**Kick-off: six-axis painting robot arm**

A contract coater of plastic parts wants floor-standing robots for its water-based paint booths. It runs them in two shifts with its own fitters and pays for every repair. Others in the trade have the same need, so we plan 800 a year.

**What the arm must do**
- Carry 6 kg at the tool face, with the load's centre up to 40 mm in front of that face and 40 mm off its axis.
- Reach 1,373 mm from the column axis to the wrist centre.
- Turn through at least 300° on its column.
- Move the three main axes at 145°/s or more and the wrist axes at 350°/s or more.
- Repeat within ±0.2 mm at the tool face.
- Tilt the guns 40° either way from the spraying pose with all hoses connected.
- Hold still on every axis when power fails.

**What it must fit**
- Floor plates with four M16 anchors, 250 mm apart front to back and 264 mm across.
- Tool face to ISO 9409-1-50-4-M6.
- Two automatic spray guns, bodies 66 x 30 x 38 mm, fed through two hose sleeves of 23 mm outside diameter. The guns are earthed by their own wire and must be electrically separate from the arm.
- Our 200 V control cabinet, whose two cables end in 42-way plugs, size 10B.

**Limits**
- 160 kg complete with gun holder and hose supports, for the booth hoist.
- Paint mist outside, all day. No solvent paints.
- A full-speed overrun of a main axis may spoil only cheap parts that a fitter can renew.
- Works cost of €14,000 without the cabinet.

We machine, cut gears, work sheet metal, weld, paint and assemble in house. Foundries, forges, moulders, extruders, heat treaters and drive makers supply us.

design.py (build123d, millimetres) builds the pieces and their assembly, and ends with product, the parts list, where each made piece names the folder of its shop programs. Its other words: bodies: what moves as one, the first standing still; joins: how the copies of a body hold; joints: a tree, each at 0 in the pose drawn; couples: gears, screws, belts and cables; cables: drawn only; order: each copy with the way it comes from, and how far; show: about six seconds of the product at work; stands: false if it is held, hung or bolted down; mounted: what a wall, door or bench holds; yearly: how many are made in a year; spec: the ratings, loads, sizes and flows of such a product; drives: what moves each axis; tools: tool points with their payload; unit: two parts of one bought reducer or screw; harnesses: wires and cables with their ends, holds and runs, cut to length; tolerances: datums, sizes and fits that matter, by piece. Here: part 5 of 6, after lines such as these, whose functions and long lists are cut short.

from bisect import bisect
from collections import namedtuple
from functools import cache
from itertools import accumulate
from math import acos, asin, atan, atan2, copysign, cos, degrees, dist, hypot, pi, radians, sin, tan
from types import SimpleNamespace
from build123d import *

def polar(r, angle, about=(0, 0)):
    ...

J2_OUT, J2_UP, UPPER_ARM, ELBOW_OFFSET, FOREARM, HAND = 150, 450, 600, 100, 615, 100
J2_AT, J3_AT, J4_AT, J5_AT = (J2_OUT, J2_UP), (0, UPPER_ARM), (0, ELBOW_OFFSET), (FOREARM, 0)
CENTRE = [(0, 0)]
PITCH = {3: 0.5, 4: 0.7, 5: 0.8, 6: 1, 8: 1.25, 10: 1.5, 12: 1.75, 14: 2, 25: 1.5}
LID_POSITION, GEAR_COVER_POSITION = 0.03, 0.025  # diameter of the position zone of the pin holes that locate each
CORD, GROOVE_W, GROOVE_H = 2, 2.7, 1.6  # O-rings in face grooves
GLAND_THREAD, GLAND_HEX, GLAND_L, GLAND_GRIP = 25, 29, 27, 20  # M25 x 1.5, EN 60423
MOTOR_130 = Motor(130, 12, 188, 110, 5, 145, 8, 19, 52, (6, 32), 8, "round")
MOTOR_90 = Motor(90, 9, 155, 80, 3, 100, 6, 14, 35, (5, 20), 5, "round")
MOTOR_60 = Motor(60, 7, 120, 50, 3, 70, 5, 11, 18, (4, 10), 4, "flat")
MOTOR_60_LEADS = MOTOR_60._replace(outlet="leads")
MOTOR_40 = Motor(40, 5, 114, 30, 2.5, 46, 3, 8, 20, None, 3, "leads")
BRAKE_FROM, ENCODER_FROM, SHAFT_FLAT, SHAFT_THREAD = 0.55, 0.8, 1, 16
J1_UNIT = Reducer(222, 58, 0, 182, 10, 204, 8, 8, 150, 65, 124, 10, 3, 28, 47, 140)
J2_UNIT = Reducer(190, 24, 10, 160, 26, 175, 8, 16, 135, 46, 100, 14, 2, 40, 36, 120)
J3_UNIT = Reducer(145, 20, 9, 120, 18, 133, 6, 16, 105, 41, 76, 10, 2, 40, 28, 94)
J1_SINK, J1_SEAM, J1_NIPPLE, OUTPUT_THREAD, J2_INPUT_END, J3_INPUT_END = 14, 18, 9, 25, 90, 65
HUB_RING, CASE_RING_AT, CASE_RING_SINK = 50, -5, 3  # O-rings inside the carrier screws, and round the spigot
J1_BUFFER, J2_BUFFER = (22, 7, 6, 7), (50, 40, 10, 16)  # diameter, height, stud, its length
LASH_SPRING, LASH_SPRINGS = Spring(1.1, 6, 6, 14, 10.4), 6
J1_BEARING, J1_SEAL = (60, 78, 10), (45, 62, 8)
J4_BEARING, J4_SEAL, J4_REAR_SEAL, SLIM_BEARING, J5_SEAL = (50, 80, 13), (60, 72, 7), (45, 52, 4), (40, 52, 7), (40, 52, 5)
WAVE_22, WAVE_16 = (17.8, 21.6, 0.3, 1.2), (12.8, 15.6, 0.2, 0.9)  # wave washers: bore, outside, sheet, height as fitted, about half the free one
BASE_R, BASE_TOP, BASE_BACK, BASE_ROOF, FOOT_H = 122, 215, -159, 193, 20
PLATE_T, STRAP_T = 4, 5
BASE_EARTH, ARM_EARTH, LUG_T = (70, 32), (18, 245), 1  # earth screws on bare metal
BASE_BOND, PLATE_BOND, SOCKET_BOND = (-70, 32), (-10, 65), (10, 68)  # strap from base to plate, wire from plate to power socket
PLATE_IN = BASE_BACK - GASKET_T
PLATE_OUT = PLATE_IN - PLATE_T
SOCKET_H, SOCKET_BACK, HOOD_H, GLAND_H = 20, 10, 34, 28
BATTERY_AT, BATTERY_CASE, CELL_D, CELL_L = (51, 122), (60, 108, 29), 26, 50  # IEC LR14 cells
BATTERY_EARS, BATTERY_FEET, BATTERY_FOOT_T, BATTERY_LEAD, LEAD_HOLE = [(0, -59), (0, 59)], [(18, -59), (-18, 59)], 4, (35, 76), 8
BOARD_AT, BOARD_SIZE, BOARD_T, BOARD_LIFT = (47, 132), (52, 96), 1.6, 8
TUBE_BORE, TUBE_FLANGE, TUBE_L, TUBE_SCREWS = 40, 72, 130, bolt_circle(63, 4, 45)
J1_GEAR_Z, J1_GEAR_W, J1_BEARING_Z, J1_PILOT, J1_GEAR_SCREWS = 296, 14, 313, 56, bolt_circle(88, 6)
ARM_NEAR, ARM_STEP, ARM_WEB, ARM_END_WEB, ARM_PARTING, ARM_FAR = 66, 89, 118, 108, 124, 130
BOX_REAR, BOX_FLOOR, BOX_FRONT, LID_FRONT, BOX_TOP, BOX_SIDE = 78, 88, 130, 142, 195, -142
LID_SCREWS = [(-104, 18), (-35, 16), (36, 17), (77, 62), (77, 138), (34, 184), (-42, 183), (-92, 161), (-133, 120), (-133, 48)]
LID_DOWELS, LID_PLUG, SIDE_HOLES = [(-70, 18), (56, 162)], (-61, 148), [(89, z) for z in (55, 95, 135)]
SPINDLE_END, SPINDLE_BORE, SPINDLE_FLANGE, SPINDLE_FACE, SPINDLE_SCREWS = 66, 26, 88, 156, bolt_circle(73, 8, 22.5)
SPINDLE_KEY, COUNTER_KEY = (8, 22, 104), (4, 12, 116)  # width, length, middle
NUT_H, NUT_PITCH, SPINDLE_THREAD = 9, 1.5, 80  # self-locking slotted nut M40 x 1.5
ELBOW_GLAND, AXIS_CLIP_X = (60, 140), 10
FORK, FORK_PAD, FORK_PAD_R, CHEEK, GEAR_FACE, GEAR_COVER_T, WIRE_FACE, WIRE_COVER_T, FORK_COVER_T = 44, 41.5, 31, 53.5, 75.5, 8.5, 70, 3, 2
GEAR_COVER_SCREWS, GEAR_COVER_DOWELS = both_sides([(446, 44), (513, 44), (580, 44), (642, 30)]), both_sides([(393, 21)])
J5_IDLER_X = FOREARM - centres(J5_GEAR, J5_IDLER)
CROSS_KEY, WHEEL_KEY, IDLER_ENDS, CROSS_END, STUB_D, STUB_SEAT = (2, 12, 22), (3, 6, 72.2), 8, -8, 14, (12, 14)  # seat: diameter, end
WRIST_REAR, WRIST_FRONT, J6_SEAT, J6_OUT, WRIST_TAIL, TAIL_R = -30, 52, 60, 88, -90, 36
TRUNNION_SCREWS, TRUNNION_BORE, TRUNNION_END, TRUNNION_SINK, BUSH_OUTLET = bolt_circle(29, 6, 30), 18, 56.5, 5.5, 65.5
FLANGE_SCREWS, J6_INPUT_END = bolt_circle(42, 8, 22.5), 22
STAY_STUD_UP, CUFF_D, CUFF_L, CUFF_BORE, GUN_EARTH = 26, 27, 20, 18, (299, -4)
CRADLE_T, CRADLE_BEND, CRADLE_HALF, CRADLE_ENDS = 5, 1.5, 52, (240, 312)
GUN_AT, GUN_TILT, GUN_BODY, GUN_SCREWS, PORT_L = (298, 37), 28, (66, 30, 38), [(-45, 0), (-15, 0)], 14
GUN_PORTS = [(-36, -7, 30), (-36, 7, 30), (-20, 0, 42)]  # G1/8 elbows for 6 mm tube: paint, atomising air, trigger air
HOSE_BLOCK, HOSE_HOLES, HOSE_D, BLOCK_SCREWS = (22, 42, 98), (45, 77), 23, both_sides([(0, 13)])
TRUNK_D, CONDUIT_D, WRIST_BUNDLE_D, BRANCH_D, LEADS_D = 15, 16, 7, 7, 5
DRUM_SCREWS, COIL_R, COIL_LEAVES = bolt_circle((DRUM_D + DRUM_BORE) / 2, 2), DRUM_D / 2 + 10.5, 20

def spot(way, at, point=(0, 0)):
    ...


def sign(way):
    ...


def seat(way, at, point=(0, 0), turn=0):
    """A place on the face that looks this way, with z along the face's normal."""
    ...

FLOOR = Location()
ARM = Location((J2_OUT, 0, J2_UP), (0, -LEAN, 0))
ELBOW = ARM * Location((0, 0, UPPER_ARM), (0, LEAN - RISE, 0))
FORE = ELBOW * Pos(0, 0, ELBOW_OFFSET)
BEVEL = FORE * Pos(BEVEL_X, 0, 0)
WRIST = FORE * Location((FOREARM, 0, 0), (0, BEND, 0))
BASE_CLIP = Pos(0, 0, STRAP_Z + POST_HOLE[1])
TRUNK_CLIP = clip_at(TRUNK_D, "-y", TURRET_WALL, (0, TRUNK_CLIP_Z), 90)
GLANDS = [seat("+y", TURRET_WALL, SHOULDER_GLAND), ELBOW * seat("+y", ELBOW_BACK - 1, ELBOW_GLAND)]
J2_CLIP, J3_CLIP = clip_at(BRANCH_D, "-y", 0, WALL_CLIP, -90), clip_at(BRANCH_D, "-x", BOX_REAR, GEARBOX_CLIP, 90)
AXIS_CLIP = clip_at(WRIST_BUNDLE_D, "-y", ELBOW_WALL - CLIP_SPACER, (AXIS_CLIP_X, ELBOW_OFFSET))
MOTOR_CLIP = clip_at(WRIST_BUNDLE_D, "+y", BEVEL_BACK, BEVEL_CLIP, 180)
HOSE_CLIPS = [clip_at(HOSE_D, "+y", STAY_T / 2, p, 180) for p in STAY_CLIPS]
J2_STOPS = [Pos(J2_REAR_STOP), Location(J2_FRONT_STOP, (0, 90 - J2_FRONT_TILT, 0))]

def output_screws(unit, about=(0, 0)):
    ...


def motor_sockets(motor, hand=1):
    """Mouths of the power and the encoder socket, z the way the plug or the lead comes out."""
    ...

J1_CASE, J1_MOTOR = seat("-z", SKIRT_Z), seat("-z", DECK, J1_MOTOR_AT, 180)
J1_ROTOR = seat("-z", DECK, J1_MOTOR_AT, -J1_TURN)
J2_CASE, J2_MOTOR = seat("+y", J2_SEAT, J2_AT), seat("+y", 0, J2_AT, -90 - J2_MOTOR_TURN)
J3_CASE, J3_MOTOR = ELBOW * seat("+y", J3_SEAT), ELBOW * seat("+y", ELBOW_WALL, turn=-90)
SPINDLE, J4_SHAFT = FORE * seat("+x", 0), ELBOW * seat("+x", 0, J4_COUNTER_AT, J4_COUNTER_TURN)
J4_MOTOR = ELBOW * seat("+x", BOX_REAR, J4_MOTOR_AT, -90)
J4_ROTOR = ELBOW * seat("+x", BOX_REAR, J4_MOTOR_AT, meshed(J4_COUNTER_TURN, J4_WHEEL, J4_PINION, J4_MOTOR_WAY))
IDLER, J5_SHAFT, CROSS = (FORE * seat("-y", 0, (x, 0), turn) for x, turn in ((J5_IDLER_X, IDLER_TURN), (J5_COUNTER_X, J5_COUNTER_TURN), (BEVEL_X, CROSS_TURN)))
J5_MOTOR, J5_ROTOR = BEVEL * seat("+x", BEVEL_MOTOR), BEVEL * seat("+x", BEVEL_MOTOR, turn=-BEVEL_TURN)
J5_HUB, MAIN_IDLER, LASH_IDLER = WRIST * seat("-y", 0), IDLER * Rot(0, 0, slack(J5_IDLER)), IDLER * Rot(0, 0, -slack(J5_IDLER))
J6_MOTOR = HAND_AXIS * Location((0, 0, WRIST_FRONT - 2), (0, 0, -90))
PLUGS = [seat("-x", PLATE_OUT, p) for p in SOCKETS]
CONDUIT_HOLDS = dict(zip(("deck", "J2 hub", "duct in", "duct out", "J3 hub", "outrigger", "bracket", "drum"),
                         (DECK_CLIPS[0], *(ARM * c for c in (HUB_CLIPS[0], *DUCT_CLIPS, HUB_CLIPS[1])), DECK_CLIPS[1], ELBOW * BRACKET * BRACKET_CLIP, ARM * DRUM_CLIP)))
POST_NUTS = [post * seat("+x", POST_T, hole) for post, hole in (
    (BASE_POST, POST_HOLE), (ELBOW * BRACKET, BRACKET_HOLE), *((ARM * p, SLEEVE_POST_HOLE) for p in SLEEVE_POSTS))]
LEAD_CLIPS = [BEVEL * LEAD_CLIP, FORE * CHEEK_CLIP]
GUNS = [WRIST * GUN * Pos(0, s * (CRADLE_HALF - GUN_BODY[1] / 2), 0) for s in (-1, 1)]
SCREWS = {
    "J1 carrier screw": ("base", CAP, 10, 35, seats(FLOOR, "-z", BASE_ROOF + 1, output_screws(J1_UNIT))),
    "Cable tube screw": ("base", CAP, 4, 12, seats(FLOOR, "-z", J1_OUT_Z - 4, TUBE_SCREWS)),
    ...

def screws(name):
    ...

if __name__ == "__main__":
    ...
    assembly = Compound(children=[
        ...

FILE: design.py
        *screws("Arm grease bolt"),  # Arm grease bolt
        *screws("Arm post screw"),  # Arm post screw
        *screws("Post clip screw"),  # Post clip screw
        *screws("Arm clip screw"),  # Arm clip screw
        *screws("J2 hub clip screw"),  # J2 hub clip screw
        *screws("J3 hub clip screw"),  # J3 hub clip screw
        *screws("Drum screw"),  # Drum screw
        *screws("Sleeve clip screw"),  # Sleeve clip screw
        *screws("Duct screw"),  # Duct screw
        *screws("J3 case screw"),  # J3 case screw
        *screws("J3 motor screw"),  # J3 motor screw
        *screws("J4 motor screw"),  # J4 motor screw
        *screws("Lid screw"),  # Lid screw
        *screws("Retainer screw"),  # Retainer screw
        *screws("J4 grease bolt"),  # J4 grease bolt
        *screws("J2 outlet bolt"),  # J2 outlet bolt
        *screws("J3 outlet bolt"),  # J3 outlet bolt
        *screws("J4 outlet bolt"),  # J4 outlet bolt
        *screws("Wall clip screw"),  # Wall clip screw
        *screws("Gearbox clip screw"),  # Gearbox clip screw
        *screws("Axis clip screw"),  # Axis clip screw
        *screws("Elbow cover screw"),  # Elbow cover screw
        *screws("Stop plate screw"),  # Stop plate screw
        *screws("Setting port bolt"),  # Setting port bolt
        *screws("Bracket screw"),  # Bracket screw
        *screws("Mast screw"),  # Mast screw
        *screws("Hose block screw"),  # Hose block screw
        *screws("J4 pinion screw"),  # J4 pinion screw
        *screws("Spindle screw"),  # Spindle screw
        *screws("J5 motor screw"),  # J5 motor screw
        *screws("Bevel housing screw"),  # Bevel housing screw
        *screws("Gear cover screw"),  # Gear cover screw
        *screws("J5 grease bolt"),  # J5 grease bolt
        *screws("Forearm clip screw"),  # Forearm clip screw
        *screws("Wire cover screw"),  # Wire cover screw
        *screws("Fork cover screw"),  # Fork cover screw
        *screws("Bevel pinion screw"),  # Bevel pinion screw
        *screws("J5 gear screw"),  # J5 gear screw
        *screws("Trunnion screw"),  # Trunnion screw
        *screws("J6 motor screw"),  # J6 motor screw
        *screws("J6 input screw"),  # J6 input screw
        *screws("J6 case screw"),  # J6 case screw
        *screws("Wrist cover screw"),  # Wrist cover screw
        *screws("Flange screw"),  # Flange screw
        *screws("Adapter screw"),  # Adapter screw
        *screws("Stay screw"),  # Stay screw
        *screws("Clamp screw"),  # Clamp screw
        *screws("Near gun screw"),  # Near gun screw
        *screws("Far gun screw"),  # Far gun screw
        *screws("Hose clip screw"),  # Hose clip screw
        *screws("Gun earth screw"),  # Gun earth screw
        *screws("Stay earth screw"),  # Stay earth screw
    ])


# ======== The product

def point(place, x=0, y=0, z=0):
    return [round(c, 3) for c in (place * Pos(x, y, z)).position]


def toward(place, way="+z"):
    return [round(c, 6) for c in (place * Pos(spot(way, sign(way)))).position - place.position]


def one(*names):
    return [name if name[0] == "@" or name.split("-")[-1].isdigit() else f"{name}-1" for name in names]


def many(name, count):
    return [f"{name}-{k + 1}" for k in range(count)]


def rings(name, k=1):
    return [f"{name} inner ring-{k}", f"{name} outer ring-{k}"]


def stator(axis):
    return one(*(f"{axis} {part}" for part in ("motor", "brake", "encoder")))


def body(name, *copies):
    return {name: one(*copies) + [c for screw, row in SCREWS.items() if row[0] == name for c in many(screw, len(row[4]))]}


def thread(d, start, end, male=False, pitch=None):
    return {"male": male, "d": d, "pitch": pitch or PITCH[d], "from": list(start), "to": list(end)}


def threads(d, points, start, end):
    return [thread(d, (*p, start), (*p, end)) for p in points]


def made(material, finish, *names):
    return {name: {"folder": name.lower().replace(" ", "_"), "material": material, "finish": finish} for name in names}


def bought(what, finish, material, grams=None, holes=None):
    return {"bought": what, "finish": finish, "material": material} | ({"grams": grams} if grams else {}) | ({"threads": holes} if holes else {})


def servo(axis, motor, rating, grams):
    what = f"AC servo motor {rating} with oil seal, 24 V holding brake and absolute encoder, {axis}"
    end = motor.bolt and threads(motor.bolt, CENTRE, motor.reach, motor.reach - SHAFT_THREAD)
    return {f"{axis} motor": bought(what, BLACK, "steel", round(0.52 * grams)), f"{axis} brake": bought(what, BLACK, "steel", round(0.2 * grams)),
            f"{axis} encoder": bought(what, "#c4161c plastic", "PBT", round(0.05 * grams)), f"{axis} rotor": bought(what, "steel", "steel", round(0.23 * grams), end)}


def reducer(axis, unit, what, grams, case=None, carrier=(), sleeve=None):
    output = threads(unit.out_screw, output_screws(unit), unit.out, unit.out - OUTPUT_THREAD) + list(carrier)
    return {f"{axis} reducer case": bought(what, DARK, "steel", round(0.42 * grams), case),
            f"{axis} reducer carrier": bought(what, "steel", "steel", round(0.54 * grams), output),
            f"{axis} reducer input": bought(what, "steel", "steel", round(0.04 * grams), sleeve)}


def bearing(name, what, grams):
    return {f"{name} {side} ring": bought(what, "steel", "bearing steel", share * grams) for side, share in (("inner", 0.4), ("outer", 0.6))}


def buffer(kind, grams, d, high, stud, length):
    return bought(f"{kind} buffer {d} x {high} with M{stud} stud", "black rubber", "polyurethane rubber", grams, [thread(stud, (0, 0, 0), (0, 0, -length), True)])


def wave_washer(size, free):
    return bought("wave spring washer {1} x {0} x {2}".format(*size) + f", {free} high when free", "steel", "spring steel")


def o_ring(bore):
    return bought(f"O-ring {bore} x {CORD} NBR 70", "black rubber", "rubber NBR")


def lip_seal(size):
    return bought(("shaft seal DIN 3760 A" if size[2] > 5 else "narrow shaft seal G") + " {} x {} x {} FKM".format(*size), "black rubber", "rubber FKM")


def p_clip(d):
    return bought(f"rubber-lined cable clip DIN 3016, {d} mm", "zinc steel", "steel", 4 + d // 2)


def steel(what):
    return bought(what, "steel", "steel")


def feather(width, length, *_):
    return steel(f"parallel key DIN 6885 A {width} x {min(width, 7)} x {length}")


def pinned(zone, face, *holes):
    """Close positions for pin holes that are cut in one set-up with their joint face; the first and the last locate the piece."""
    return {"datums": [list(p) for p in (face, holes[0], holes[-1])], "features": [{"at": list(p), "size": "H7", "position": zone} for p in holes]}


def hinge(name, on, moves, place, way="+z", travel=None):
    return {"name": name, "type": "hinge", "on": on, "moves": moves, "at": point(place), "axis": toward(place, way)} | ({"range": list(travel)} if travel else {})


def geared(follows, drive, driver, follower, *between):
    return {"follows": follows, "drive": drive, "ratio": -driver.teeth / follower.teeth, "between": one(*between)}


def put(place, way, travel, *names):
    return {"put": one(*names), "from": toward(place, way), "travel": travel}


def driven(*names):
    """The steps that drive these screws, each along its own axis."""
    return [put(SCREWS[name][4][0], "+z", SCREWS[name][3] + 8, *many(name, len(SCREWS[name][4]))) for name in names]


def group(name, first, *steps):
    return {"group": name, "steps": [{"put": one(*first)}, *steps]}


def motor_group(axis, *steps):
    return group(f"{axis} drive", [*stator(axis), f"{axis} rotor"], *steps)


YELLOW, BLACK, DARK, GREY = "#e8d400 paint", "black paint", "#2e3133 paint", "#8d9499 paint"
CAST_ALUMINIUM, ALUMINIUM, GEAR_STEEL, SHEET = "aluminium A356", "aluminium 6061-T6", "case-hardening steel 16MnCr5", "steel DC01"
PLATE_STEEL = "mild steel S235"
J1_UNIT_RATIO, ARM_RATIO, J6_RATIO = 32.54, 121, 50
GUN_THREADS = [thread(5, (x, s * GUN_BODY[1] / 2, z), (x, s * (GUN_BODY[1] / 2 - 9), z)) for x, z in GUN_SCREWS for s in (-1, 1)]
WAVE_GEAR = "strain wave reducer unit size 17, 50:1, with cross roller bearing"

PIECES = {
    **made("cast iron", YELLOW, "Base"),
    **made(CAST_ALUMINIUM, YELLOW, "Turret", "Shoulder cover", "Upper arm", "Elbow housing", "Elbow cover", "Gearbox lid", "Forearm", "Gear cover", "Wrist cover"),
    **made(ALUMINIUM, DARK, "Wrist body", "Motor plate"),
    **made(ALUMINIUM, "aluminium", "Bevel housing", "Tool adapter", "Clamp block", "Cable drum"),
    **made(GEAR_STEEL, "steel", "J1 centre gear", "J1 pinion", "J4 gear", "J4 countershaft", "J4 wheel", "J4 pinion",
           "J5 cross shaft", "J5 countershaft", "J5 wheel", "J5 idler", "J5 gear", "J4 lash gear", "J5 lash gear", "J5 lash idler"),
    **made("steel C45", "steel", "Cable tube", "J4 spindle", "Bearing retainer", "Trunnion", "Tool flange", "Idler pin", "Bevel stub", "J4 seal ring", "Stop post"),
    **made(PLATE_STEEL, "zinc steel", "Base strap", "Cable post", "Sleeve post", "Outrigger", "Elbow bracket"),
    **made("structural steel S355", "steel", "Stop finger"),
    **made("structural steel S355", YELLOW, "Stop bar", "Stop plate"),
    **made("alloy steel 42CrMo4", YELLOW, "Stop block"),
    **made(PLATE_STEEL, DARK, "Connector plate"),
    **made(SHEET, YELLOW, "Drum guard", "Fork cover"),
    **made("aluminium 5052-H32", YELLOW, "Cable duct", "Wire cover"),
    **made(ALUMINIUM, "aluminium", "Hose stay", "Mast foot", "Mast head", "Mast"),
    **made("aluminium 5052-H32", DARK, "Gun cradle"),
    **made("acetal (POM)", "white plastic", "Insulating rod"),
    **made("acetal (POM)", "black plastic", "Hose block"),
    **made("rubber NBR", "black rubber", "Plate gasket", "Elbow gasket", "Wire gasket", "Wrist gasket"),
    **made("foam", "black rubber", "Fork gasket"),
    **made("spring steel", "steel", "Lash spring"),
    **made("FR4", "green plastic", "Encoder board"),

    **servo("J1", MOTOR_130, "200 V 1.4 kW, 4.5 N m at 3000 rpm, 4000 rpm top,", 9000), **servo("J2", MOTOR_130, "200 V 1.4 kW, 4.5 N m at 3000 rpm, 4000 rpm top,", 9000),
    **servo("J3", MOTOR_90, "200 V 750 W, 2.4 N m at 3000 rpm, 4000 rpm top,", 4000), **servo("J4", MOTOR_60, "200 V 200 W, 0.64 N m at 3000 rpm, 5000 rpm top,", 1400),
    **servo("J5", MOTOR_60, "200 V 200 W, 0.64 N m at 3000 rpm, 5000 rpm top,", 1400), **servo("J6", MOTOR_40, "200 V 100 W, 0.32 N m at 3000 rpm, 5000 rpm top,", 700),
    **reducer("J1", J1_UNIT, "hollow cycloidal reducer size 50C, 32.54:1, 490 N m", 14600,
              [thread(8, (J1_UNIT.flange / 2 + 12, 0, J1_NIPPLE), (J1_UNIT.flange / 2, 0, J1_NIPPLE))],
              threads(4, TUBE_SCREWS, J1_UNIT.out, J1_UNIT.out - 10), threads(5, J1_GEAR_SCREWS, J1_GEAR_Z, J1_GEAR_Z - 8)),
    **reducer("J2", J2_UNIT, "cycloidal reducer size 40E, 121:1, 412 N m", 9300),
    **reducer("J3", J3_UNIT, "cycloidal reducer size 20E, 121:1, 167 N m", 4700),
    "J6 circular spline": bought(WAVE_GEAR, DARK, "steel", 400),
    "J6 flexspline": bought(WAVE_GEAR, "steel", "steel", 220, threads(4, FLANGE_SCREWS, J6_OUT - J6_SEAT, J6_OUT - J6_SEAT - 10)),
    "J6 wave generator": bought(WAVE_GEAR, "steel", "steel", 60),
    "Bevel pinion": bought("hardened bevel gear m1, 15 teeth, bore 11 with keyway and a hole for the end screw", "steel", "hardened steel"),
    "Bevel wheel": bought("hardened bevel gear m1, 45 teeth, bore 8 with keyway, counterbored 12", "steel", "hardened steel"),
    **bearing("J1 bearing", "ball bearing 6812, 60 x 78 x 10", 105), **bearing("J4 roller bearing", "cross roller bearing 50 x 80 x 13", 270),
    **bearing("J4 rear bearing", "ball bearing 6808-2RS, 40 x 52 x 7", 35), **bearing("J5 bearing", "ball bearing 6808-2RS NR, 40 x 52 x 7, with snap ring", 36),
    **bearing("J4 shaft bearing", "ball bearing 6900, 10 x 22 x 6", 10), **bearing("J5 shaft bearing", "ball bearing 6900, 10 x 22 x 6", 10),
    **bearing("Idler bearing", "ball bearing 16003, 17 x 35 x 8", 32), **bearing("Lash idler bearing", "ball bearing 6802, 15 x 24 x 5", 7),
    **bearing("Cross shaft bearing", "ball bearing 688-ZZ, 8 x 16 x 5", 5),
    "Countershaft wave washer": wave_washer(WAVE_22, 2.1), "Cross shaft wave washer": wave_washer(WAVE_16, 1.9),
    "J4 rear lip seal": lip_seal(J4_REAR_SEAL), "J5 lip seal": lip_seal(J5_SEAL),
    "Shoulder cover seal": bought("self-adhesive sponge seal 4 wide, 3 thick at the rim and 4.5 round the skirt", "black rubber", "foam rubber NBR"),
    "Elbow cover seal": bought("self-adhesive sponge strip 4 x 4.5", "black rubber", "foam rubber NBR"),
    "Conduit gland": bought("split conduit gland M25 x 1.5 for 16 mm conduit, IP66", "black plastic", "nylon PA6", 18, [thread(GLAND_THREAD, (0, 0, 0), (0, 0, -8), True)]),
    "Trunnion bush": bought("right-angle strain relief grommet 4.5 mm for an 18 mm hole", "black rubber", "rubber NBR"),
    "Sleeve cuff": bought("end cuff for 23 mm sleeve", "#69727f plastic", "nylon PA6"),
    **{f"{axis} carrier washer": {"bought": f"ISO7089 M{unit.out_screw}"} for axis, unit in (("J2", J2_UNIT), ("J3", J3_UNIT))},
    "J1 lip seal": lip_seal(J1_SEAL), "J4 lip seal": lip_seal(J4_SEAL),
    "J1 output O-ring": o_ring(J1_UNIT.ring), "J2 output O-ring": o_ring(J2_UNIT.ring), "J3 output O-ring": o_ring(J3_UNIT.ring),
    **{f"J{k} case O-ring": o_ring(unit.spigot - CASE_RING_SINK) for k, unit in enumerate((J1_UNIT, J2_UNIT, J3_UNIT), 1)}, "Hub O-ring": o_ring(HUB_RING),
    "Main motor O-ring": o_ring(MOTOR_130.spigot + 2), "J3 motor O-ring": o_ring(MOTOR_90.spigot + 2), "Wrist motor O-ring": o_ring(MOTOR_60.spigot + 2),
    "J1 buffer": buffer("polyurethane", 15, *J1_BUFFER), "J2 buffer": buffer("solid 90 Shore A polyurethane", 110, *J2_BUFFER),
    "J3 buffer": bought("polyurethane buffer sleeve 22 x 18 for a 12 mm pin, 90 Shore A", "black rubber", "polyurethane rubber"),
    "J5 buffer": bought("polyurethane buffer sleeve 18 x 6.5, bore 12, 90 Shore A", "black rubber", "polyurethane rubber"),
    "Grommet": bought("sleeve grommet 5 mm for an 8 mm hole", "black rubber", "rubber NBR"),
    "Main motor key": feather(*MOTOR_130.key), "J3 motor key": feather(*MOTOR_90.key), "Wrist motor key": feather(*MOTOR_60.key), "J4 wheel key": feather(*COUNTER_KEY),
    "Spindle key": feather(*SPINDLE_KEY), "Bevel key": feather(*CROSS_KEY), "J5 wheel key": feather(*WHEEL_KEY),
    "Lid dowel": steel("dowel pin 5 m6 x 16"), "Gear cover dowel": steel("dowel pin 5 m6 x 16"),
    "Bevel housing dowel": steel("pull dowel pin ISO 8735 6 m6 x 28, with M4 extraction thread and air flat"),
    "Stop pin": steel("hardened dowel pin ISO 8734 12 m6 x 50"), "Tool dowel": steel("dowel pin 6 m6 x 12"),
    "Pinion washer": steel("heavy washer 8.4 x 24 x 4"), "Clip spacer": steel("spacer 5.3 x 9 x 28"),
    "J2 hub spacer": steel("spacer 5.3 x 12 x 22"), "J3 hub spacer": steel("spacer 5.3 x 12 x 8"),
    "Bevel shim": steel("shim DIN 988 8 x 14, picked from 0.2 to 1"), "Trunnion shim": steel("bearing shim 40 x 43.5, picked from 0.2 to 1"),
    "Seal washer": bought("aluminium sealing washer 5 x 9 x 1", "aluminium", "aluminium"),
    "Spindle nut": bought("self-locking slotted nut M40 x 1.5", "steel", "steel", None, [thread(SLIM_BEARING[0], (0, 0, 0), (0, 0, NUT_H), pitch=NUT_PITCH)]),
    **{name: {"bought": "ISO7040 M5"} for name in ("Hose clip nut", "Clamp nut", "Post nut", "Duct nut")},
    "Trunk clip": p_clip(TRUNK_D), "Arm clip": p_clip(CONDUIT_D), "Wrist clip": p_clip(WRIST_BUNDLE_D),
    "Branch clip": p_clip(BRANCH_D), "Lead clip": p_clip(LEADS_D), "Hose clip": p_clip(HOSE_D), "Sleeve clip": p_clip(HOSE_D),
    "Power socket": bought("heavy-duty bulkhead socket size 10B, 42 contacts 250 V 10 A, pins", GREY, "aluminium", 170),
    "Signal socket": bought("heavy-duty bulkhead socket size 10B, 42 contacts 250 V 10 A, sleeves", GREY, "aluminium", 170),
    "Power plug": bought("heavy-duty hood size 10B with gland, 42 sleeves", GREY, "aluminium", 210),
    "Signal plug": bought("heavy-duty hood size 10B with gland, 42 pins", GREY, "aluminium", 210),
    "Battery case": bought("battery case for 4 LR14 cells, with contacts and leads", "black plastic", "ABS", 60, threads(4, BATTERY_EARS, BATTERY_CASE[2], BATTERY_CASE[2] - 10)),
    "Battery cap": bought("cap of the battery case", "black plastic", "ABS", 15),
    "Battery gasket": bought("flat gasket for the cap", "black rubber", "rubber NBR"),
    "Cell": bought("alkaline cell LR14 1.5 V", "#b87333 paint", "steel", 66),
    "Board spacer": bought("hexagon spacer M3 x 8, male and female", "brass", "brass", None,
                           [thread(3, (0, 0, 0), (0, 0, 0.2 - PLATE_T), True), thread(3, (0, 0, BOARD_LIFT), (0, 0, 2))]),
    "Spray gun": bought("automatic air spray gun, 1 mm nozzle, 7 bar", "#4a4d45 paint", "aluminium", 330, GUN_THREADS),
    **{name: {"bought": f"{standard} M{size}x{length}", "finish": "blackened steel"} for name, (_, standard, size, length, _) in SCREWS.items()},
}
PIECES["J4 spindle"]["threads"] = [thread(SLIM_BEARING[0], (0, 0, SPINDLE_END), (0, 0, SPINDLE_THREAD), True, NUT_PITCH)]

TOLERANCES = {
    **{name: pinned(LID_POSITION, spot("x", BOX_FRONT, (BOX_SIDE + 6, ELBOW_OFFSET)), *(spot("x", BOX_FRONT + depth, p) for p in LID_DOWELS))
       for name, depth in (("Elbow housing", -4), ("Gearbox lid", 4))},
    **{name: pinned(GEAR_COVER_POSITION, spot("y", -GEAR_FACE, (J5_IDLER_X, GEAR_COVER_SCREWS[0][1])),
                    *(spot("y", depth - GEAR_FACE, p) for p in GEAR_COVER_DOWELS), spot("y", depth - pin_face, (J5_IDLER_X, 0)))
       for name, depth, pin_face in (("Forearm", 4, CHEEK), ("Gear cover", -4, GEAR_FACE))},
}

BODIES = {
    **body("base", "Base"),
    **body("J1 centre gear", "J1 reducer input", "J1 centre gear", "J1 bearing inner ring"),
    **body("J1 rotor", "J1 rotor", "J1 pinion", "Pinion washer", "Main motor key-1"),
    **body("turret", "Turret", "J1 reducer case", "J1 bearing outer ring", "J1 lip seal", *stator("J1"), *stator("J2"), *many("Main motor O-ring", 2),
           "Stop bar", *many("J1 buffer", 2), *many("J2 buffer", 2), "Conduit gland-1", "Trunk clip-2", "Arm clip-1", "Branch clip-1", "Shoulder cover", "J2 reducer case",
           "Shoulder cover seal", "J1 case O-ring", "J2 case O-ring", "Outrigger", "Arm clip-6", "Sleeve clip-1", "Sleeve clip-4"),
    **body("J2 rotor", "J2 rotor", "Main motor key-2", "J2 reducer input"),

    **body("upper arm", "Upper arm", "J2 reducer carrier", "J2 output O-ring", "J3 reducer carrier", "J3 output O-ring", *many("Hub O-ring", 3)[1:],
           *many("Stop pin", 2), *many("J3 buffer", 2), *many("Post nut", 4)[2:], *many("J2 carrier washer", 6), *many("J3 carrier washer", 6),
           *many("Arm clip", 5)[1:], "Arm clip-8", "J2 hub spacer", "J3 hub spacer", "Cable drum", "Drum guard", "Cable duct",
           *many("Sleeve post", 2), *many("Duct nut", 4), *(f"Sleeve clip-{k}" for k in (2, 3, 5, 6))),
    **body("J3 rotor", "J3 rotor", "J3 motor key", "J3 reducer input"),
    **body("elbow", "Elbow housing", "Elbow cover", "Gearbox lid", *many("Lid dowel", 2), *stator("J3"), "J3 motor O-ring", "J3 reducer case", *stator("J4"),
           "Wrist motor O-ring-1", *many("J4 shaft bearing outer ring", 2), "J4 roller bearing outer ring", "J4 rear bearing outer ring", "Bearing retainer",
           "J4 lip seal", "Conduit gland-2", "Branch clip-2", "Clip spacer", "Wrist clip-1", "Mast foot", "Mast", "Mast head", *many("Hose block", 2),
           "J3 case O-ring", *many("Seal washer", 6), "J4 rear lip seal", "Countershaft wave washer-1", "Elbow gasket", "Elbow cover seal",
           "Stop plate", "Elbow bracket", "Arm clip-7", "Post nut-2"),
    **body("J4 rotor", "J4 rotor", "J4 pinion", "Wrist motor key-1"),
    **body("J4 countershaft", "J4 countershaft", "J4 wheel", "J4 wheel key", *many("J4 shaft bearing inner ring", 2)),
    **body("forearm", "Forearm", "J4 spindle", "J4 gear", "Spindle key", "J4 roller bearing inner ring", "J4 rear bearing inner ring", "Spindle nut",
           *stator("J5"), "Wrist motor O-ring-2", "Bevel housing", *many("Bevel housing dowel", 2), *many("J5 shaft bearing outer ring", 2), "Idler pin",
           "J4 lash gear", *many("Lash spring", LASH_SPRINGS), "J4 seal ring", *many("Cross shaft bearing outer ring", 2), "Cross shaft wave washer", "Countershaft wave washer-2",
           "Idler bearing inner ring", "Lash idler bearing inner ring", *many("J5 bearing outer ring", 2), *many("J5 lip seal", 2), "Gear cover", *many("Gear cover dowel", 2),
           "Stop post", "J5 buffer", "Wrist clip-2", *many("Lead clip", 2), "Wire cover", "Wire gasket", "Fork cover", "Fork gasket"),
    **body("J5 rotor", "J5 rotor", "Bevel pinion", "Wrist motor key-2"),
    **body("J5 cross shaft", "J5 cross shaft", "Bevel wheel", "Bevel stub", "Bevel shim", "Bevel key", *many("Cross shaft bearing inner ring", 2)),
    **body("J5 countershaft", "J5 countershaft", "J5 wheel", "J5 wheel key", *many("J5 shaft bearing inner ring", 2)),
    **body("J5 idler", "J5 idler", "Idler bearing outer ring"),
    **body("J5 lash idler", "J5 lash idler", "Lash idler bearing outer ring"),
    **body("wrist", "Wrist body", "J5 gear", "Trunnion", *many("J5 bearing inner ring", 2), "Wrist cover", "Motor plate", *stator("J6"), "J6 circular spline",
           "J5 lash gear", *many("Lash spring", 2 * LASH_SPRINGS)[LASH_SPRINGS:], "Stop finger", "Trunnion shim", "Trunnion bush", "Wrist gasket"),
    **body("J6 rotor", "J6 rotor", "J6 wave generator"),
    **body("hand", "Tool flange", "J6 flexspline", "Tool dowel", "Tool adapter", "Insulating rod", "Hose stay", *many("Hose clip", 2), *many("Hose clip nut", 2),
           "Clamp block", "Gun cradle", *many("Clamp nut", 2), *many("Spray gun", 2), *many("Sleeve cuff", 2)),
}

# Gearbox lid, gear cover, bevel housing and motor plate are laid in flange sealant, and all six drives are filled with grease; neither is drawn
ORDER = [
    # Waist
    group("J1 reducer", ["J1 reducer case", "J1 reducer carrier", "J1 reducer input"],
          put(FLOOR, "+z", 20, "J1 centre gear"), *driven("Centre gear screw"), put(FLOOR, "+z", 20, *rings("J1 bearing")), *driven("J1 drain bolt"),
          put(J1_CASE, "-z", 60, "J1 case O-ring")),
    group("waist", ["Turret"], put(FLOOR, "-z", 120, "J1 lip seal"), put(FLOOR, "-z", 120, "@J1 reducer"), *driven("J1 case screw"),
          put(FLOOR, "-z", 15, "Hub O-ring-1"), put(FLOOR, "-z", 140, "Cable tube"), *driven("Cable tube screw", "J1 grease bolt"), put(FLOOR, "-z", 15, "J1 output O-ring"),
          put(FLOOR, "+y", 10, "Stop bar"), *driven("Stop bar screw"), put(FLOOR, "-y", 15, "J1 buffer-1"), put(FLOOR, "+y", 15, "J1 buffer-2")),
    {"put": one("Base")}, put(FLOOR, "+x", 35, "Stop block"), *driven("Stop block bolt"), put(FLOOR, "+z", 50, "@waist"), *driven("J1 carrier screw"),
    group("strap", ["Base strap"], put(FLOOR, "+z", 10, "Cable post-1"), *driven("Base post screw"), put(BASE_CLIP, "-x", 10, "Trunk clip-1"), *driven("Base clip screw"),
          put(BASE_CLIP, "+x", 10, "Post nut-1")),
    put(FLOOR, "-z", 85, "@strap"), *driven("Strap screw"),
    put(TRUNK_CLIP, "-x", 25, "Trunk clip-2"), *driven("Turret clip screw", "J2 outlet bolt"), put(FLOOR, "+y", 15, "Conduit gland-1"),
    *(put(place, "+z", 20, copy) for place, copy in zip(J2_STOPS, many("J2 buffer", 2))), put(FLOOR, "+z", 10, "Outrigger"), *driven("Outrigger screw"),
    put(FLOOR, "+z", 10, "Arm clip-1", "Arm clip-6", "Sleeve clip-1"), put(FLOOR, "+y", 20, "Sleeve clip-4"), *driven("Deck clip screw"),
    put(FLOOR, "-y", 10, "Branch clip-1"), *driven("Wall clip screw"),
    motor_group("J1", put(J1_ROTOR, "+x", 10, "Main motor key-1"), put(J1_ROTOR, "+z", 55, "J1 pinion"), put(J1_ROTOR, "+z", 10, "Pinion washer"),
                *driven("Pinion screw"), put(J1_MOTOR, "+z", 70, "Main motor O-ring-1")),
    put(J1_MOTOR, "-z", 240, "@J1 drive"), *driven("J1 motor screw"),

    # Shoulder and upper arm
    group("J2 reducer", ["J2 reducer case", "J2 reducer carrier"], put(J2_CASE, "-z", 30, "J2 case O-ring")),
    put(J2_CASE, "+z", 60, "@J2 reducer"), *driven("J2 case screw"), put(J2_CASE, "+z", 10, "J2 output O-ring", "Hub O-ring-2"),
    motor_group("J2", put(J2_MOTOR, "+x", 10, "Main motor key-2"), put(J2_MOTOR, "+z", 55, "J2 reducer input"), *driven("J2 input screw"),
                put(J2_MOTOR, "+z", 100, "Main motor O-ring-2")),
    put(J2_MOTOR, "-z", 110, "@J2 drive"), *driven("J2 motor screw"),
    group("arm", ["Upper arm"], put(ARM, "-y", 50, *many("Stop pin", 2)), put(ARM, "-y", 25, *many("J3 buffer", 2))),
    put(ARM, "+y", 50, "@arm"), put(ARM, "+y", 20, *many("J2 carrier washer", 6)), *driven("J2 carrier screw", "Arm grease bolt"),

    # Wrist drive in the forearm
    motor_group("J5", put(J5_ROTOR, "+x", 10, "Wrist motor key-2"), put(J5_MOTOR, "+z", 20, "Bevel pinion"), *driven("Bevel pinion screw"),
                put(J5_MOTOR, "+z", 40, "Wrist motor O-ring-2")),
    group("bevel wheel", ["Bevel wheel"], put(CROSS, "-z", 15, "Bevel stub"), put(CROSS, "-z", 10, *rings("Cross shaft bearing", 1))),
    group("bevel box", ["Bevel housing"], put(CROSS, "+z", 60, "Cross shaft wave washer"),
          put(J5_MOTOR, "-z", 40, "@J5 drive"), *driven("J5 motor screw"), put(CROSS, "+z", 60, "@bevel wheel")),
    group("cross shaft", ["J5 cross shaft"], put(CROSS, "-z", 45, "Bevel shim"), put(CROSS, "+x", 10, "Bevel key")),
    # Each split gear is wound and locked by its setting screw here. J5's comes out before the gear cover goes on, and J4's through the setting port.
    group("J5 gears", ["J5 gear"], put(J5_HUB, "+z", 10, *many("Lash spring", 2 * LASH_SPRINGS)[LASH_SPRINGS:]), put(J5_HUB, "+z", 10, "J5 lash gear")),
    group("J4 gears", ["J4 gear"], put(SPINDLE, "-z", 10, *many("Lash spring", LASH_SPRINGS)), put(SPINDLE, "-z", 10, "J4 lash gear")),
    group("gear cover", ["Gear cover"], put(FORE, "+y", 10, "Stop post"), put(FORE, "+y", 10, "J5 buffer")),
    group("J5 shaft", ["J5 countershaft"], put(J5_SHAFT, "+x", 10, "J5 wheel key"), put(J5_SHAFT, "+z", 20, "J5 wheel"),
          put(J5_SHAFT, "+z", 10, *rings("J5 shaft bearing", 2))),
    group("idler", ["J5 idler"], put(IDLER, "+z", 10, *rings("Idler bearing"))),
    group("lash idler", ["J5 lash idler"], put(IDLER, "+z", 10, *rings("Lash idler bearing"))),
    motor_group("J6", put(J6_MOTOR, "+z", 30, "Motor plate"), *driven("J6 motor screw"), put(J6_MOTOR, "+z", 25, "J6 wave generator"), *driven("J6 input screw")),
    group("flange", ["Tool flange"], put(WRIST, "+x", 10, "Tool dowel")),
    group("wrist", ["Wrist body"], put(WRIST, "+x", 130, "@J6 drive"), put(WRIST, "+x", 20, "J6 circular spline", "J6 flexspline"), *driven("J6 case screw"),
          put(WRIST, "+x", 10, "@flange"), *driven("Flange screw")),
    group("J4 bearing", ["Bearing retainer"], put(FORE, "+x", 15, *rings("J4 roller bearing"))),
    group("lid", ["Gearbox lid"], put(FORE, "-x", 20, "J4 lip seal"), put(FORE, "-x", 15, "@J4 bearing"),
          put(FORE, "+x", 12, *many("Seal washer", 6)), *driven("Retainer screw", "J4 grease bolt")),
    group("J4 shaft", ["J4 countershaft"], put(J4_SHAFT, "+x", 10, "J4 wheel key"), put(J4_SHAFT, "+z", 35, "J4 wheel"),
          put(J4_SHAFT, "+z", 10, *rings("J4 shaft bearing", 2))),
    group("forearm", ["Forearm"], put(FORE, "+x", 380, "@bevel box"), put(FORE, "-y", 50, *many("Bevel housing dowel", 2)), *driven("Bevel housing screw"),
          put(FORE, "-y", 95, "@cross shaft"), put(FORE, "+x", 30, "Fork gasket"), put(FORE, "+x", 30, "Fork cover"), *driven("Fork cover screw"),
          put(FORE, "-y", 35, "J5 lip seal-1"), put(FORE, "+y", 35, "J5 lip seal-2"),
          put(FORE, "-y", 30, *rings("J5 bearing", 1)), put(FORE, "+y", 30, *rings("J5 bearing", 2)), put(FORE, "+x", 150, "@wrist"),
          put(FORE, "-y", 40, "@J5 gears"), put(FORE, "-y", 10, "Stop finger"), *driven("J5 gear screw"),
          put(FORE, "+y", 20, "Trunnion shim"), put(FORE, "+y", 35, "Trunnion"), *driven("Trunnion screw"), put(FORE, "+y", 30, "Trunnion bush"),
          put(FORE, "-y", 35, "Countershaft wave washer-2"), put(FORE, "-y", 30, *rings("J5 shaft bearing", 1)),
          *(put(FORE, "-y", 35, name) for name in ("Idler pin", "@idler", "@lash idler", "@J5 shaft")), put(FORE, "-y", 10, *rings("Cross shaft bearing", 2)),
          put(FORE, "-y", 15, *many("Gear cover dowel", 2)), put(FORE, "-y", 15, "@gear cover"), *driven("Gear cover screw", "J5 grease bolt"),
          put(FORE, "+y", 40, "Wrist clip-2", *many("Lead clip", 2)), *driven("Forearm clip screw"),
          put(FORE, "-x", 20, "J4 spindle"), *driven("Spindle screw"), put(FORE, "-x", 90, "@lid"), put(FORE, "-x", 80, "@J4 shaft"),
          put(SPINDLE, "+x", 8, "Spindle key"), put(FORE, "-x", 60, "@J4 gears"), put(FORE, "-x", 30, "J4 seal ring")),

    # Elbow
    motor_group("J3", put(J3_MOTOR, "+x", 10, "J3 motor key"), put(J3_MOTOR, "+z", 40, "J3 reducer input"), *driven("J3 input screw"),
                put(J3_MOTOR, "+z", 75, "J3 motor O-ring")),
    motor_group("J4", put(J4_ROTOR, "+x", 10, "Wrist motor key-1"), put(J4_MOTOR, "+z", 20, "J4 pinion"), *driven("J4 pinion screw"),
                put(J4_MOTOR, "+z", 45, "Wrist motor O-ring-1")),
    group("J3 reducer", ["J3 reducer case", "J3 reducer carrier"], put(J3_CASE, "-z", 30, "J3 case O-ring")),
    group("elbow", ["Elbow housing"], put(J3_CASE, "+z", 45, "@J3 reducer"), *driven("J3 case screw"),
          put(J3_CASE, "+z", 10, "J3 output O-ring", "Hub O-ring-3"), put(ELBOW, "+x", 15, *many("Lid dowel", 2)), put(ELBOW, "+x", 55, "Countershaft wave washer-1", "J4 rear lip seal"),
          put(ELBOW, "+x", 55, *rings("J4 shaft bearing", 1)), put(ELBOW, "+y", 15, "Conduit gland-2"), *driven("J3 outlet bolt", "J4 outlet bolt"),
          put(ELBOW, "+y", 25, "Stop plate"), *driven("Stop plate screw")),
    put(ARM, "-y", 50, "@elbow"), put(ARM, "+y", 20, *many("J3 carrier washer", 6)), *driven("J3 carrier screw"),
    put(J3_MOTOR, "-z", 80, "@J3 drive"), *driven("J3 motor screw"),
    put(FORE, "+x", 80, "@forearm"), *(put(FORE, "+x", 25, screw) for screw in many("Lid screw", len(LID_SCREWS))),
    put(FORE, "-x", 25, *rings("J4 rear bearing")), put(FORE, "-x", 20, "Spindle nut"), *driven("Setting port bolt"),
    put(J4_MOTOR, "-z", 50, "@J4 drive"), *driven("J4 motor screw"),

    # Cable holders and the connector plate
    put(ARM, "+y", 10, "J2 hub spacer", "J3 hub spacer"), put(ARM, "+y", 10, *many("Arm clip", 5)[1:], "Arm clip-8"),
    *driven("Arm clip screw", "J2 hub clip screw", "J3 hub clip screw", "Arm earth screw"),
    put(ELBOW, "+y", 10, "Elbow bracket"), *driven("Bracket screw"),
    put(CONDUIT_HOLDS["bracket"], "-x", 10, "Arm clip-7"), *driven("Post clip screw"), put(POST_NUTS[1], "+z", 10, "Post nut-2"),
    put(ELBOW, "-x", 10, "Branch clip-2"), *driven("Gearbox clip screw"), put(ELBOW, "-y", 10, "Clip spacer"), put(ELBOW, "-y", 10, "Wrist clip-1"), *driven("Axis clip screw"),
    group("connector plate", ["Connector plate"], put(FLOOR, "-x", 20, "Power socket", "Signal socket"), *driven("Socket screw"), put(FLOOR, "+x", 10, "Grommet"),
          put(FLOOR, "+x", 10, *many("Board spacer", 4)), put(FLOOR, "+x", 10, "Encoder board"), *driven("Board screw"), put(FLOOR, "-x", 10, "Battery case"),
          *driven("Battery case screw", "Plate earth screw", "Socket earth screw"),
          *(put(FLOOR, "-x", 35, cell) for cell in many("Cell", 4)), put(FLOOR, "-x", 10, "Battery gasket"), put(FLOOR, "-x", 10, "Battery cap"), *driven("Battery screw")),
    put(FLOOR, "-x", 10, "Plate gasket"), put(FLOOR, "-x", 40, "@connector plate"), *driven("Plate screw", "Base earth screw"), put(FLOOR, "-x", 25, "Power plug", "Signal plug"),

    # Covers
    group("shoulder cover", ["Shoulder cover"], put(FLOOR, "+y", 130, "Shoulder cover seal")),
    group("elbow cover", ["Elbow cover"], {"put": one("Elbow cover seal"), "from": toward(ELBOW * Rot(0, 45, 0)), "travel": 15}),
    group("duct", ["Cable duct"], put(ARM, "+y", 10, *many("Sleeve post", 2)), *driven("Arm post screw"), put(ARM, "-y", 12, *many("Duct nut", 4))),
    put(FLOOR, "-y", 220, "@shoulder cover"), *driven("Shoulder cover screw"), put(ARM, "+y", 30, "@duct"), *driven("Duct screw"),
    put(ARM, "+y", 50, "Cable drum"), put(ARM, "+y", 10, "Drum guard"), *driven("Drum screw"),
    put(ELBOW, "-y", 10, "Elbow gasket"), put(ELBOW, "-y", 190, "@elbow cover"), *driven("Elbow cover screw"),
    put(FORE, "+y", 10, "Wire gasket"), put(FORE, "+y", 10, "Wire cover"), *driven("Wire cover screw"),
    put(WRIST, "-x", 45, "Wrist gasket"), put(WRIST, "-x", 45, "Wrist cover"), *driven("Wrist cover screw"),

    # Hose mast and paint tool
    group("mast", ["Mast foot"], put(ELBOW, "+z", 10, "Mast"), put(ELBOW, "+z", 10, "Mast head"), put(ELBOW, "+z", 10, *many("Hose block", 2)), *driven("Hose block screw")),
    put(ELBOW, "+z", 20, "@mast"), *driven("Mast screw"),
    put(ARM, "-x", 10, "Sleeve clip-2", "Sleeve clip-3"), put(ARM, "+y", 20, "Sleeve clip-5", "Sleeve clip-6"), *driven("Sleeve clip screw"),
    put(ARM, "+x", 10, *many("Post nut", 4)[2:]),
    put(WRIST, "+x", 15, "Tool adapter"), *driven("Adapter screw"), put(WRIST, "+x", 40, "Insulating rod"),
    put(WRIST, "+z", 10, "Hose stay"), *driven("Stay screw", "Stay earth screw"), put(WRIST, "+y", 10, *many("Hose clip", 2)),
    put(WRIST, "-x", 20, *many("Sleeve cuff", 2)), *driven("Hose clip screw"),
    put(WRIST, "-y", 12, *many("Hose clip nut", 2)), put(WRIST, "+x", 50, "Clamp block"), *driven("Clamp screw"), put(WRIST, "-z", 15, "Gun cradle"),
    put(WRIST, "-z", 12, *many("Clamp nut", 2)), put(WRIST, "+z", 70, *many("Spray gun", 2)), *driven("Near gun screw", "Far gun screw", "Gun earth screw"),
]


# ======== Wiring and hoses
# The cabinet, which is left out, holds six servo amplifiers, the brake relays and the stop circuit that drops their contactor.
# Power cable: U, V, W and earth of each motor, 200 V (J1 and J2 7.5 A, J3 4.5 A, J4 and J5 1.6 A, J6 1 A),
#     and a 24 V pair for each brake (0.8 A to 0.25 A); all go from the power socket straight to the motors.
# Earth: the base has a cable of its own and a strap to the connector plate, which a wire joins to the power socket's frame.
#     The upper arm has a wire in the harness, the links with motors have theirs, and the guns one that comes with their tubes.
# Signal cable: 5 V, 0.6 A and one RS-485 pair an axis, from the signal socket to the encoder board.
# The board fuses the 5 V, adds 6 V from four cells that keep the turn counts, and feeds six screened encoder cables.
# Each screen runs through every plug to the board, and from there through its spacers to the connector plate.
# Where the harness twists, in J1 and J4, it is loose fine-stranded wires and 3.2 mm cables, which bear 560 degrees a metre and see 470.
# The motor rooms are sealed against mist but not purged: this general-purpose arm sprays water-based paint only.

def hold(copy, place):
    return {"by": copy, "at": point(place), "along": toward(place)}


def breakout(link, at, way):
    return {"at": point(link, *at), "along": toward(link, way)}


def plug(copy, kind, place):
    return {"on": f"{copy}-1", "by": kind, "at": point(place), "out": toward(place), "row": toward(place, "+x")}


def contacts(copy, place, count, *frame):
    back = place * seat("-z", -SOCKET_BACK)
    pins = {str(k + 1): point(back, 6 * (k // 6 - 3), 4.6 * (k % 6 - 2.5)) for k in range(count)}
    return plug(copy, "spring", back) | {"pins": pins | {name: point(back, 27) for name in frame}}


def lug(screw, size, place, way):
    return {"on": one(screw)[0], "by": f"ring M{size}", "at": point(place), "out": toward(place, way), "row": toward(place)}


def led(link, *points):
    return [point(link, *p) for p in points]


def motor_ends(axis, place, motor, hand=1):
    power, encoder = (place * mouth for mouth in motor_sockets(motor, hand))
    if motor.outlet == "leads":
        return {f"m{axis}": plug(f"J{axis} brake", "lead", power) | {"pitch": 1.1}, f"e{axis}": plug(f"J{axis} encoder", "lead", encoder) | {"pitch": 0.5}}
    kinds = ("M17 7", "M12 8") if motor.outlet == "round" else ("Micro-Fit 2x3", "JST PH 6")
    return {f"m{axis}": plug(f"J{axis} brake", kinds[0], power) | {"keyed": f"branch length and sleeve M{axis}", "fitted_in_place": axis == 3},  # after the glands
            f"e{axis}": plug(f"J{axis} encoder", kinds[1], encoder) | {"keyed": f"branch length and sleeve P{axis}"}}


# Plug pairs: the wrist harness parts from the arm's under the elbow cover, and from the leads of its two motors under the wire cover.
PAIRS = {"wrist power": ("Micro-Fit 2x6", "elbow", ELBOW * Pos(-12, -6, 140)), "wrist signals": ("Micro-Fit 2x7", "elbow", ELBOW * Pos(-12, -20, 140)),
         "J5 power": ("Micro-Fit 2x3", "forearm", FORE * Pos(472, 44, 7)), "J5 signals": ("Micro-Fit 2x4", "forearm", FORE * Location((474, 46, 21), (0, 0, 25))),
         "J6 power": ("Micro-Fit 2x3", "forearm", FORE * Pos(524, 62, -23)), "J6 signals": ("Micro-Fit 2x4", "forearm", FORE * Pos(524, 62, -9))}


def inline_pairs(which, way, other, **fitting):
    return {name: {"by": kind, "body": link, "at": point(place), "out": toward(place, way), "row": toward(place), "mates": f"{other}.{name}",
                   "keyed": "branch length and sleeve", **fitting} for name, (kind, link, place) in PAIRS.items() if name.startswith(which)}


AXES = range(1, 7)
MOTOR_WIRES = dict(zip(AXES, (("AWG16", 7.5, 0.8), ("AWG16", 7.5, 0.8), ("AWG18", 4.5, 0.45), ("AWG22", 1.6, 0.3), ("AWG22", 1.6, 0.3), ("AWG24", 1, 0.25))))
PHASES = (("U", "red"), ("V", "white"), ("W", "black"))
SIGNAL_NETS = ["+5V_IN", "GND", *(f"SD{axis}{side}" for axis in AXES for side in "PN"), "SCREEN"]


def encoder_cores(axis):
    """Net, colour and current, in the order of the encoder's pins; the last is the screen's drain wire."""
    return [("+5V", "red", 0.1), ("GND", "black", 0.1), (f"SD{axis}P", "blue", 0.02), (f"SD{axis}N", "violet", 0.02), ("VBAT", "brown", 0.01), ("SCREEN", "grey", 0)]


def pin(end, axis, k):
    return k + 6 * (axis - {"power": 1, "board": 1, "wrist board": 5, "wrist power": 5, "wrist signals": 5}.get(end, axis))


def motor_wires(axis, *ends):
    size, amps, brake = MOTOR_WIRES[axis]
    wires = [*((f"{phase}{axis}", f"{size} flex PTFE 600 V {colour}", amps) for phase, colour in PHASES), ("PE", f"{size} flex PTFE 600 V green-yellow", 0),
             (f"BRAKE{axis}", "AWG26 flex PTFE yellow", brake), (f"BRAKE{axis} return", "AWG26 flex PTFE blue", brake)]
    return [[net, *(f"{end}.{pin(end, axis, k)}" for end in ends), wire, load] for k, (net, wire, load) in enumerate(wires, 1)]


def encoder_cable(axis, *ends, d=3.2, mm2=0.14):
    cores = [[net, *(str(pin(end, axis, k)) for end in ends), colour, amps] for k, (net, colour, amps) in enumerate(encoder_cores(axis), 1)]
    return {"kind": f"5x{mm2} screened twisted robot cable with drain wire", "d": d, "from": ends[0], "to": ends[1], "cores": cores}


def covered(cover, *via):
    return {"via": list(via), "cover": cover}


GUN_FITTINGS = {f"{side} {service}": (f"Spray gun-{k}", gun * seat("-x", x - PORT_L, (y, z)))
                for k, (side, gun) in enumerate(zip(("near", "far"), GUNS), 1) for service, (x, y, z) in zip(("atomising", "paint", "trigger"), GUN_PORTS)}
TUBE_WAYS = [(225, 146, -34, 68), (205, 156, -24, 74), (155, 190, -24, 96), (190, 168, 22, 76), (180, 178, 34, 82), (160, 200, 24, 104)]  # length, bulge
J2_COIL = [(95, 186, 346), (168, 174, 350), (217, 168, 391), *(tuple(spot("y", 166 - k, polar(COIL_R + 5 - k, 45 * k, J2_AT))) for k in range(5))]
J3_COIL = [(-5, 150, 69), (-68, 157, 76), (-124, 170, 45), (-146, 186, -15), (-117, 199, -72), (-56, 205, -93), (5, 204, -75), (46, 202, -26)]
J5_COIL = [tuple(spot("y", CHEEK + 3.5 + 0.75 * k, polar(24, 45 * k - 90, J5_AT))) for k in range(13)]

HARNESSES = [
    {"name": "Arm", "after": "Axis clip screw-1",
     "ends": {"power": contacts("Power socket", PLUGS[0], 37, "PE"), "board": {"board": "Encoder board-1", "ref": "J1"}, "wrist board": {"board": "Encoder board-1", "ref": "J4"},
              "earth": lug("Arm earth screw", 4, ARM * seat("+y", ARM_FAR, ARM_EARTH), "+y"), "plate": lug("Socket earth screw", 4, seat("+x", PLATE_IN, SOCKET_BOND), "+y"),
              **inline_pairs("wrist", "+x", "Wrist"),
              **motor_ends(1, J1_MOTOR, MOTOR_130), **motor_ends(2, J2_MOTOR, MOTOR_130, -1), **motor_ends(3, J3_MOTOR, MOTOR_90), **motor_ends(4, J4_MOTOR, MOTOR_60)},
     "holds": {"foot": breakout(FLOOR, (-84, 0, 62), "-z"), "base": hold("Trunk clip-1", BASE_CLIP), "turret": hold("Trunk clip-2", TRUNK_CLIP),
               "wall": hold("Branch clip-1", J2_CLIP),
               **{name: hold(f"Conduit gland-{k}", place * Pos(0, 0, GLAND_GRIP)) for k, (name, place) in enumerate(zip(("shoulder gland", "elbow gland"), GLANDS), 1)},
               **{name: hold(f"Arm clip-{k}", place) for k, (name, place) in enumerate(CONDUIT_HOLDS.items(), 1)},
               "elbow": breakout(ELBOW, (ELBOW_GLAND[0], 22, ELBOW_GLAND[1]), "-y"), "gearbox": hold("Branch clip-2", ELBOW * J3_CLIP)},
     "runs": [["power", 90, "foot"], ["board", 130, "foot"], ["wrist board", 135, "foot"], ["plate", 95, "foot"],
              covered("braid", "foot", 135, [-42, 0, 22], "base"), ["base", 370, [0, 0, 190], [0, 0, 330], "turret"],
              covered("sleeve", "turret", 110, [-25, -12, 462], "m1"), ["turret", 135, [-8, -12, 480], "e1"],
              covered("tape", "turret", 101, [26, -14, 456], "wall"), covered("sleeve", "wall", 165, [62, -30, 530], [78, -100, 530], "m2"), ["wall", 210, [64, -35, 524], [80, -140, 508], "e2"],
              covered("braid", "turret", 210, [-26, -16, 452], [-54, -28, 420], [-60, -26, 378], "shoulder gland"),
              covered("conduit 13", "shoulder gland", 97, "deck", 126, [-44, 177, 350], "outrigger", 618, *led(FLOOR, *J2_COIL),
                      "J2 hub", 288, *led(ARM, (-57, 156, -57), (0, 147, -86), (65, 142, -51)), "drum", 165, "duct in", 272, "duct out", 192, *led(ARM, (52, 144, 555)),
                      "J3 hub", 575, *led(ELBOW, *J3_COIL), "bracket", 200, *led(ELBOW, (66, 176, 112)), "elbow gland"),
              ["elbow gland", 41, "elbow"],
              covered("tape", "elbow", 96, *led(ELBOW, (62, -24, 142)), "gearbox"), ["gearbox", 80, *led(ELBOW, (68, -56, 64)), "m3"], ["gearbox", 135, *led(ELBOW, (68, -62, 44)), "e3"],
              covered("sleeve", "elbow", 160, *led(ELBOW, (45, -50, 92)), "m4"), ["elbow", 135, *led(ELBOW, (30, -45, 130)), "e4"],
              ["elbow", 75, "wrist power"], ["elbow", 85, "wrist signals"], ["duct in", 72, "earth"]],
     "wires": [wire for axis in AXES for wire in motor_wires(axis, "power", f"m{axis}" if axis < 5 else "wrist power")]
     + [["PE", "power.37", "earth.1", "AWG18 flex PTFE 600 V green-yellow", 0], ["PE", "power.PE", "plate.1", "AWG16 PTFE 600 V green-yellow", 0]],
     "cables": [encoder_cable(axis, *(("board", f"e{axis}") if axis < 5 else ("wrist board", "wrist signals"))) for axis in AXES]},
    {"name": "Wrist", "after": "Axis clip screw-1",
     "ends": {**inline_pairs("wrist", "-x", "Arm"), **inline_pairs("J5", "+x", "J5 leads"), **inline_pairs("J6", "-x", "J6 leads")},
     "holds": {"axis": hold("Wrist clip-1", ELBOW * AXIS_CLIP), "bevel": hold("Wrist clip-2", BEVEL * MOTOR_CLIP)},
     "runs": [["wrist power", 102, *led(ELBOW, (-43, -3, 120)), "axis"], ["wrist signals", 107, *led(ELBOW, (-43, -10, 120)), "axis"],
              ["axis", 465, *led(FORE, (70, 0, 0), (160, 0, 0), (290, 27, -16), (400, 36, -14)), "bevel"],
              ["bevel", 75, *led(FORE, (476, 38, -14), (491, 41, -4)), "J5 power"], ["bevel", 115, *led(FORE, (482, 50, -17), (502, 60, 2)), "J5 signals"],
              ["bevel", 85, *led(FORE, (488, 56, -23)), "J6 power"], ["bevel", 85, *led(FORE, (485, 58, -11)), "J6 signals"]],
     "wires": [wire for axis in (5, 6) for wire in motor_wires(axis, "wrist power", f"J{axis} power")],
     "cables": [encoder_cable(axis, "wrist signals", f"J{axis} signals") for axis in (5, 6)]},
    {"name": "J5 leads", "after": "Forearm clip screw-1",
     "ends": {**motor_ends(5, J5_MOTOR, MOTOR_60_LEADS), **inline_pairs("J5", "-x", "Wrist")},
     "holds": {"clip": hold("Lead clip-1", LEAD_CLIPS[0])},
     "runs": [covered("sleeve", "m5", 120, *led(FORE, (375, 18, 33), (402, 35, 23)), "clip"), ["e5", 140, *led(FORE, (360, 20, 29), (400, 36, 19)), "clip"],
              ["clip", 35, "J5 power"], ["clip", 33, "J5 signals"]],
     "wires": motor_wires(5, "J5 power", "m5"), "cables": [encoder_cable(5, "J5 signals", "e5")]},
    # The J6 leads cross J5 in a coil round its axis, like a clock spring, between the cheek's clip and the trunnion's bush.
    {"name": "J6 leads", "after": "Forearm clip screw-1",
     "ends": {**motor_ends(6, J6_MOTOR, MOTOR_40), **inline_pairs("J6", "+x", "Wrist", fitted_in_place=True)},
     "holds": {"cheek": hold("Lead clip-2", LEAD_CLIPS[1]), "trunnion": hold("Trunnion bush-1", WRIST * seat("-x", -TRUNNION_BORE / 2, (BUSH_OUTLET, 0))),
               "motor": breakout(WRIST * Location((-4, 27.5, 0), (0, 0, 40)), (0, 0, 0), "-x")},
     "runs": [["J6 power", 45, "cheek"], ["J6 signals", 45, "cheek"], ["cheek", 300, *led(FORE, *J5_COIL), "trunnion"],
              ["trunnion", 54, *led(WRIST, (4, 55, 0), (4, 40, 0)), "motor"], ["motor", 21, "m6"], ["motor", 48, *led(WRIST, (-20, 22, -3.5)), "e6"]],
     "wires": motor_wires(6, "J6 power", "m6"), "cables": [encoder_cable(6, "J6 signals", "e6", d=2.6, mm2=0.08)]},
    # The six tubes and the earth wire run on unbroken through the upper sleeve, to the booth's valves and earth bar
    {"name": "Gun tubes",
     "ends": {"sleeve": {"by": "open", "body": "hand", "at": point(WRIST * HOSE_CLIPS[1], z=30), "out": toward(WRIST * Rot(0, 3, 0), "+x")},
              **{name: {"on": gun, "by": "fitting", "at": point(port), "out": toward(port)} for name, (gun, port) in GUN_FITTINGS.items()},
              "cradle": lug("Gun earth screw", 4, WRIST * seat("-y", -CRADLE_HALF - CRADLE_T, GUN_EARTH, 45), "+y")},
     "holds": {"stay": hold("Sleeve cuff-2", WRIST * HOSE_CLIPS[1]), "tie": breakout(WRIST, (172, 6, 158), "-z")},
     "runs": [["sleeve", 30, "stay"], covered("ties", "stay", 112, "tie"), *(["tie", length, point(WRIST, *way), name] for name, (length, *way) in zip(GUN_FITTINGS, TUBE_WAYS)),
              covered("sleeve", "tie", 225, *led(WRIST, (205, -34, 98), (250, -61, 46)), "cradle")],
     "wires": [["PE", "sleeve.1", "cradle.1", "1.5 mm2 flex green-yellow", 0]],
     "cables": [{"kind": f"{'red' if 'atomising' in name else 'black'} PU hose 6x4", "d": 6, "from": "sleeve", "to": name} for name in GUN_FITTINGS]},
    {"name": "Signal link", "after": "Board screw-1",
     "ends": {"socket": contacts("Signal socket", PLUGS[1], len(SIGNAL_NETS)), "board": {"board": "Encoder board-1", "ref": "J2"}},
     "runs": [covered("twisted", "socket", 110, "board")],
     "wires": [[net, f"socket.{k + 1}", f"board.{k + 1}", f"AWG24 PTFE {colour}", 0.02 if k > 1 else 0.6]
               for k, (net, colour) in enumerate(zip(SIGNAL_NETS, ["red", "black", *["blue", "violet"] * len(AXES), "grey"]))]},
    {"name": "Battery lead", "after": "Battery screw-1",
     "ends": {"case": plug("Battery case", "lead", seat("+x", PLATE_OUT, BATTERY_LEAD)) | {"pitch": 2}, "board": {"board": "Encoder board-1", "ref": "J3"}},
     "runs": [covered("sleeve", "case", 70, "board")],
     "wires": [["CELLS", "case.1", "board.1", "AWG24 red", 0.01], ["GND", "case.2", "board.2", "AWG24 black", 0.01]]},
    {"name": "Plate strap",
     "ends": {"base": lug("Base earth screw-2", 6, seat("-x", BASE_BACK, BASE_BOND), "+x"), "plate": lug("Plate earth screw", 4, seat("-x", PLATE_OUT, PLATE_BOND), "-x")},
     "runs": [["base", 58, "plate"]], "wires": [["PE", "base.1", "plate.1", "6 mm2 flex green-yellow", 0]]},
    {"name": "Earth cable",
     "ends": {"base": lug("Base earth screw", 6, seat("-x", BASE_BACK, BASE_EARTH), "+x"), "cabinet": {"by": "open", "at": [-175, 260, 4], "out": [0, -1, 0]}},
     "runs": [["base", 190, [-168, 150, 26], "cabinet"]], "wires": [["PE", "base.1", "cabinet.1", "6 mm2 green-yellow", 0]]},
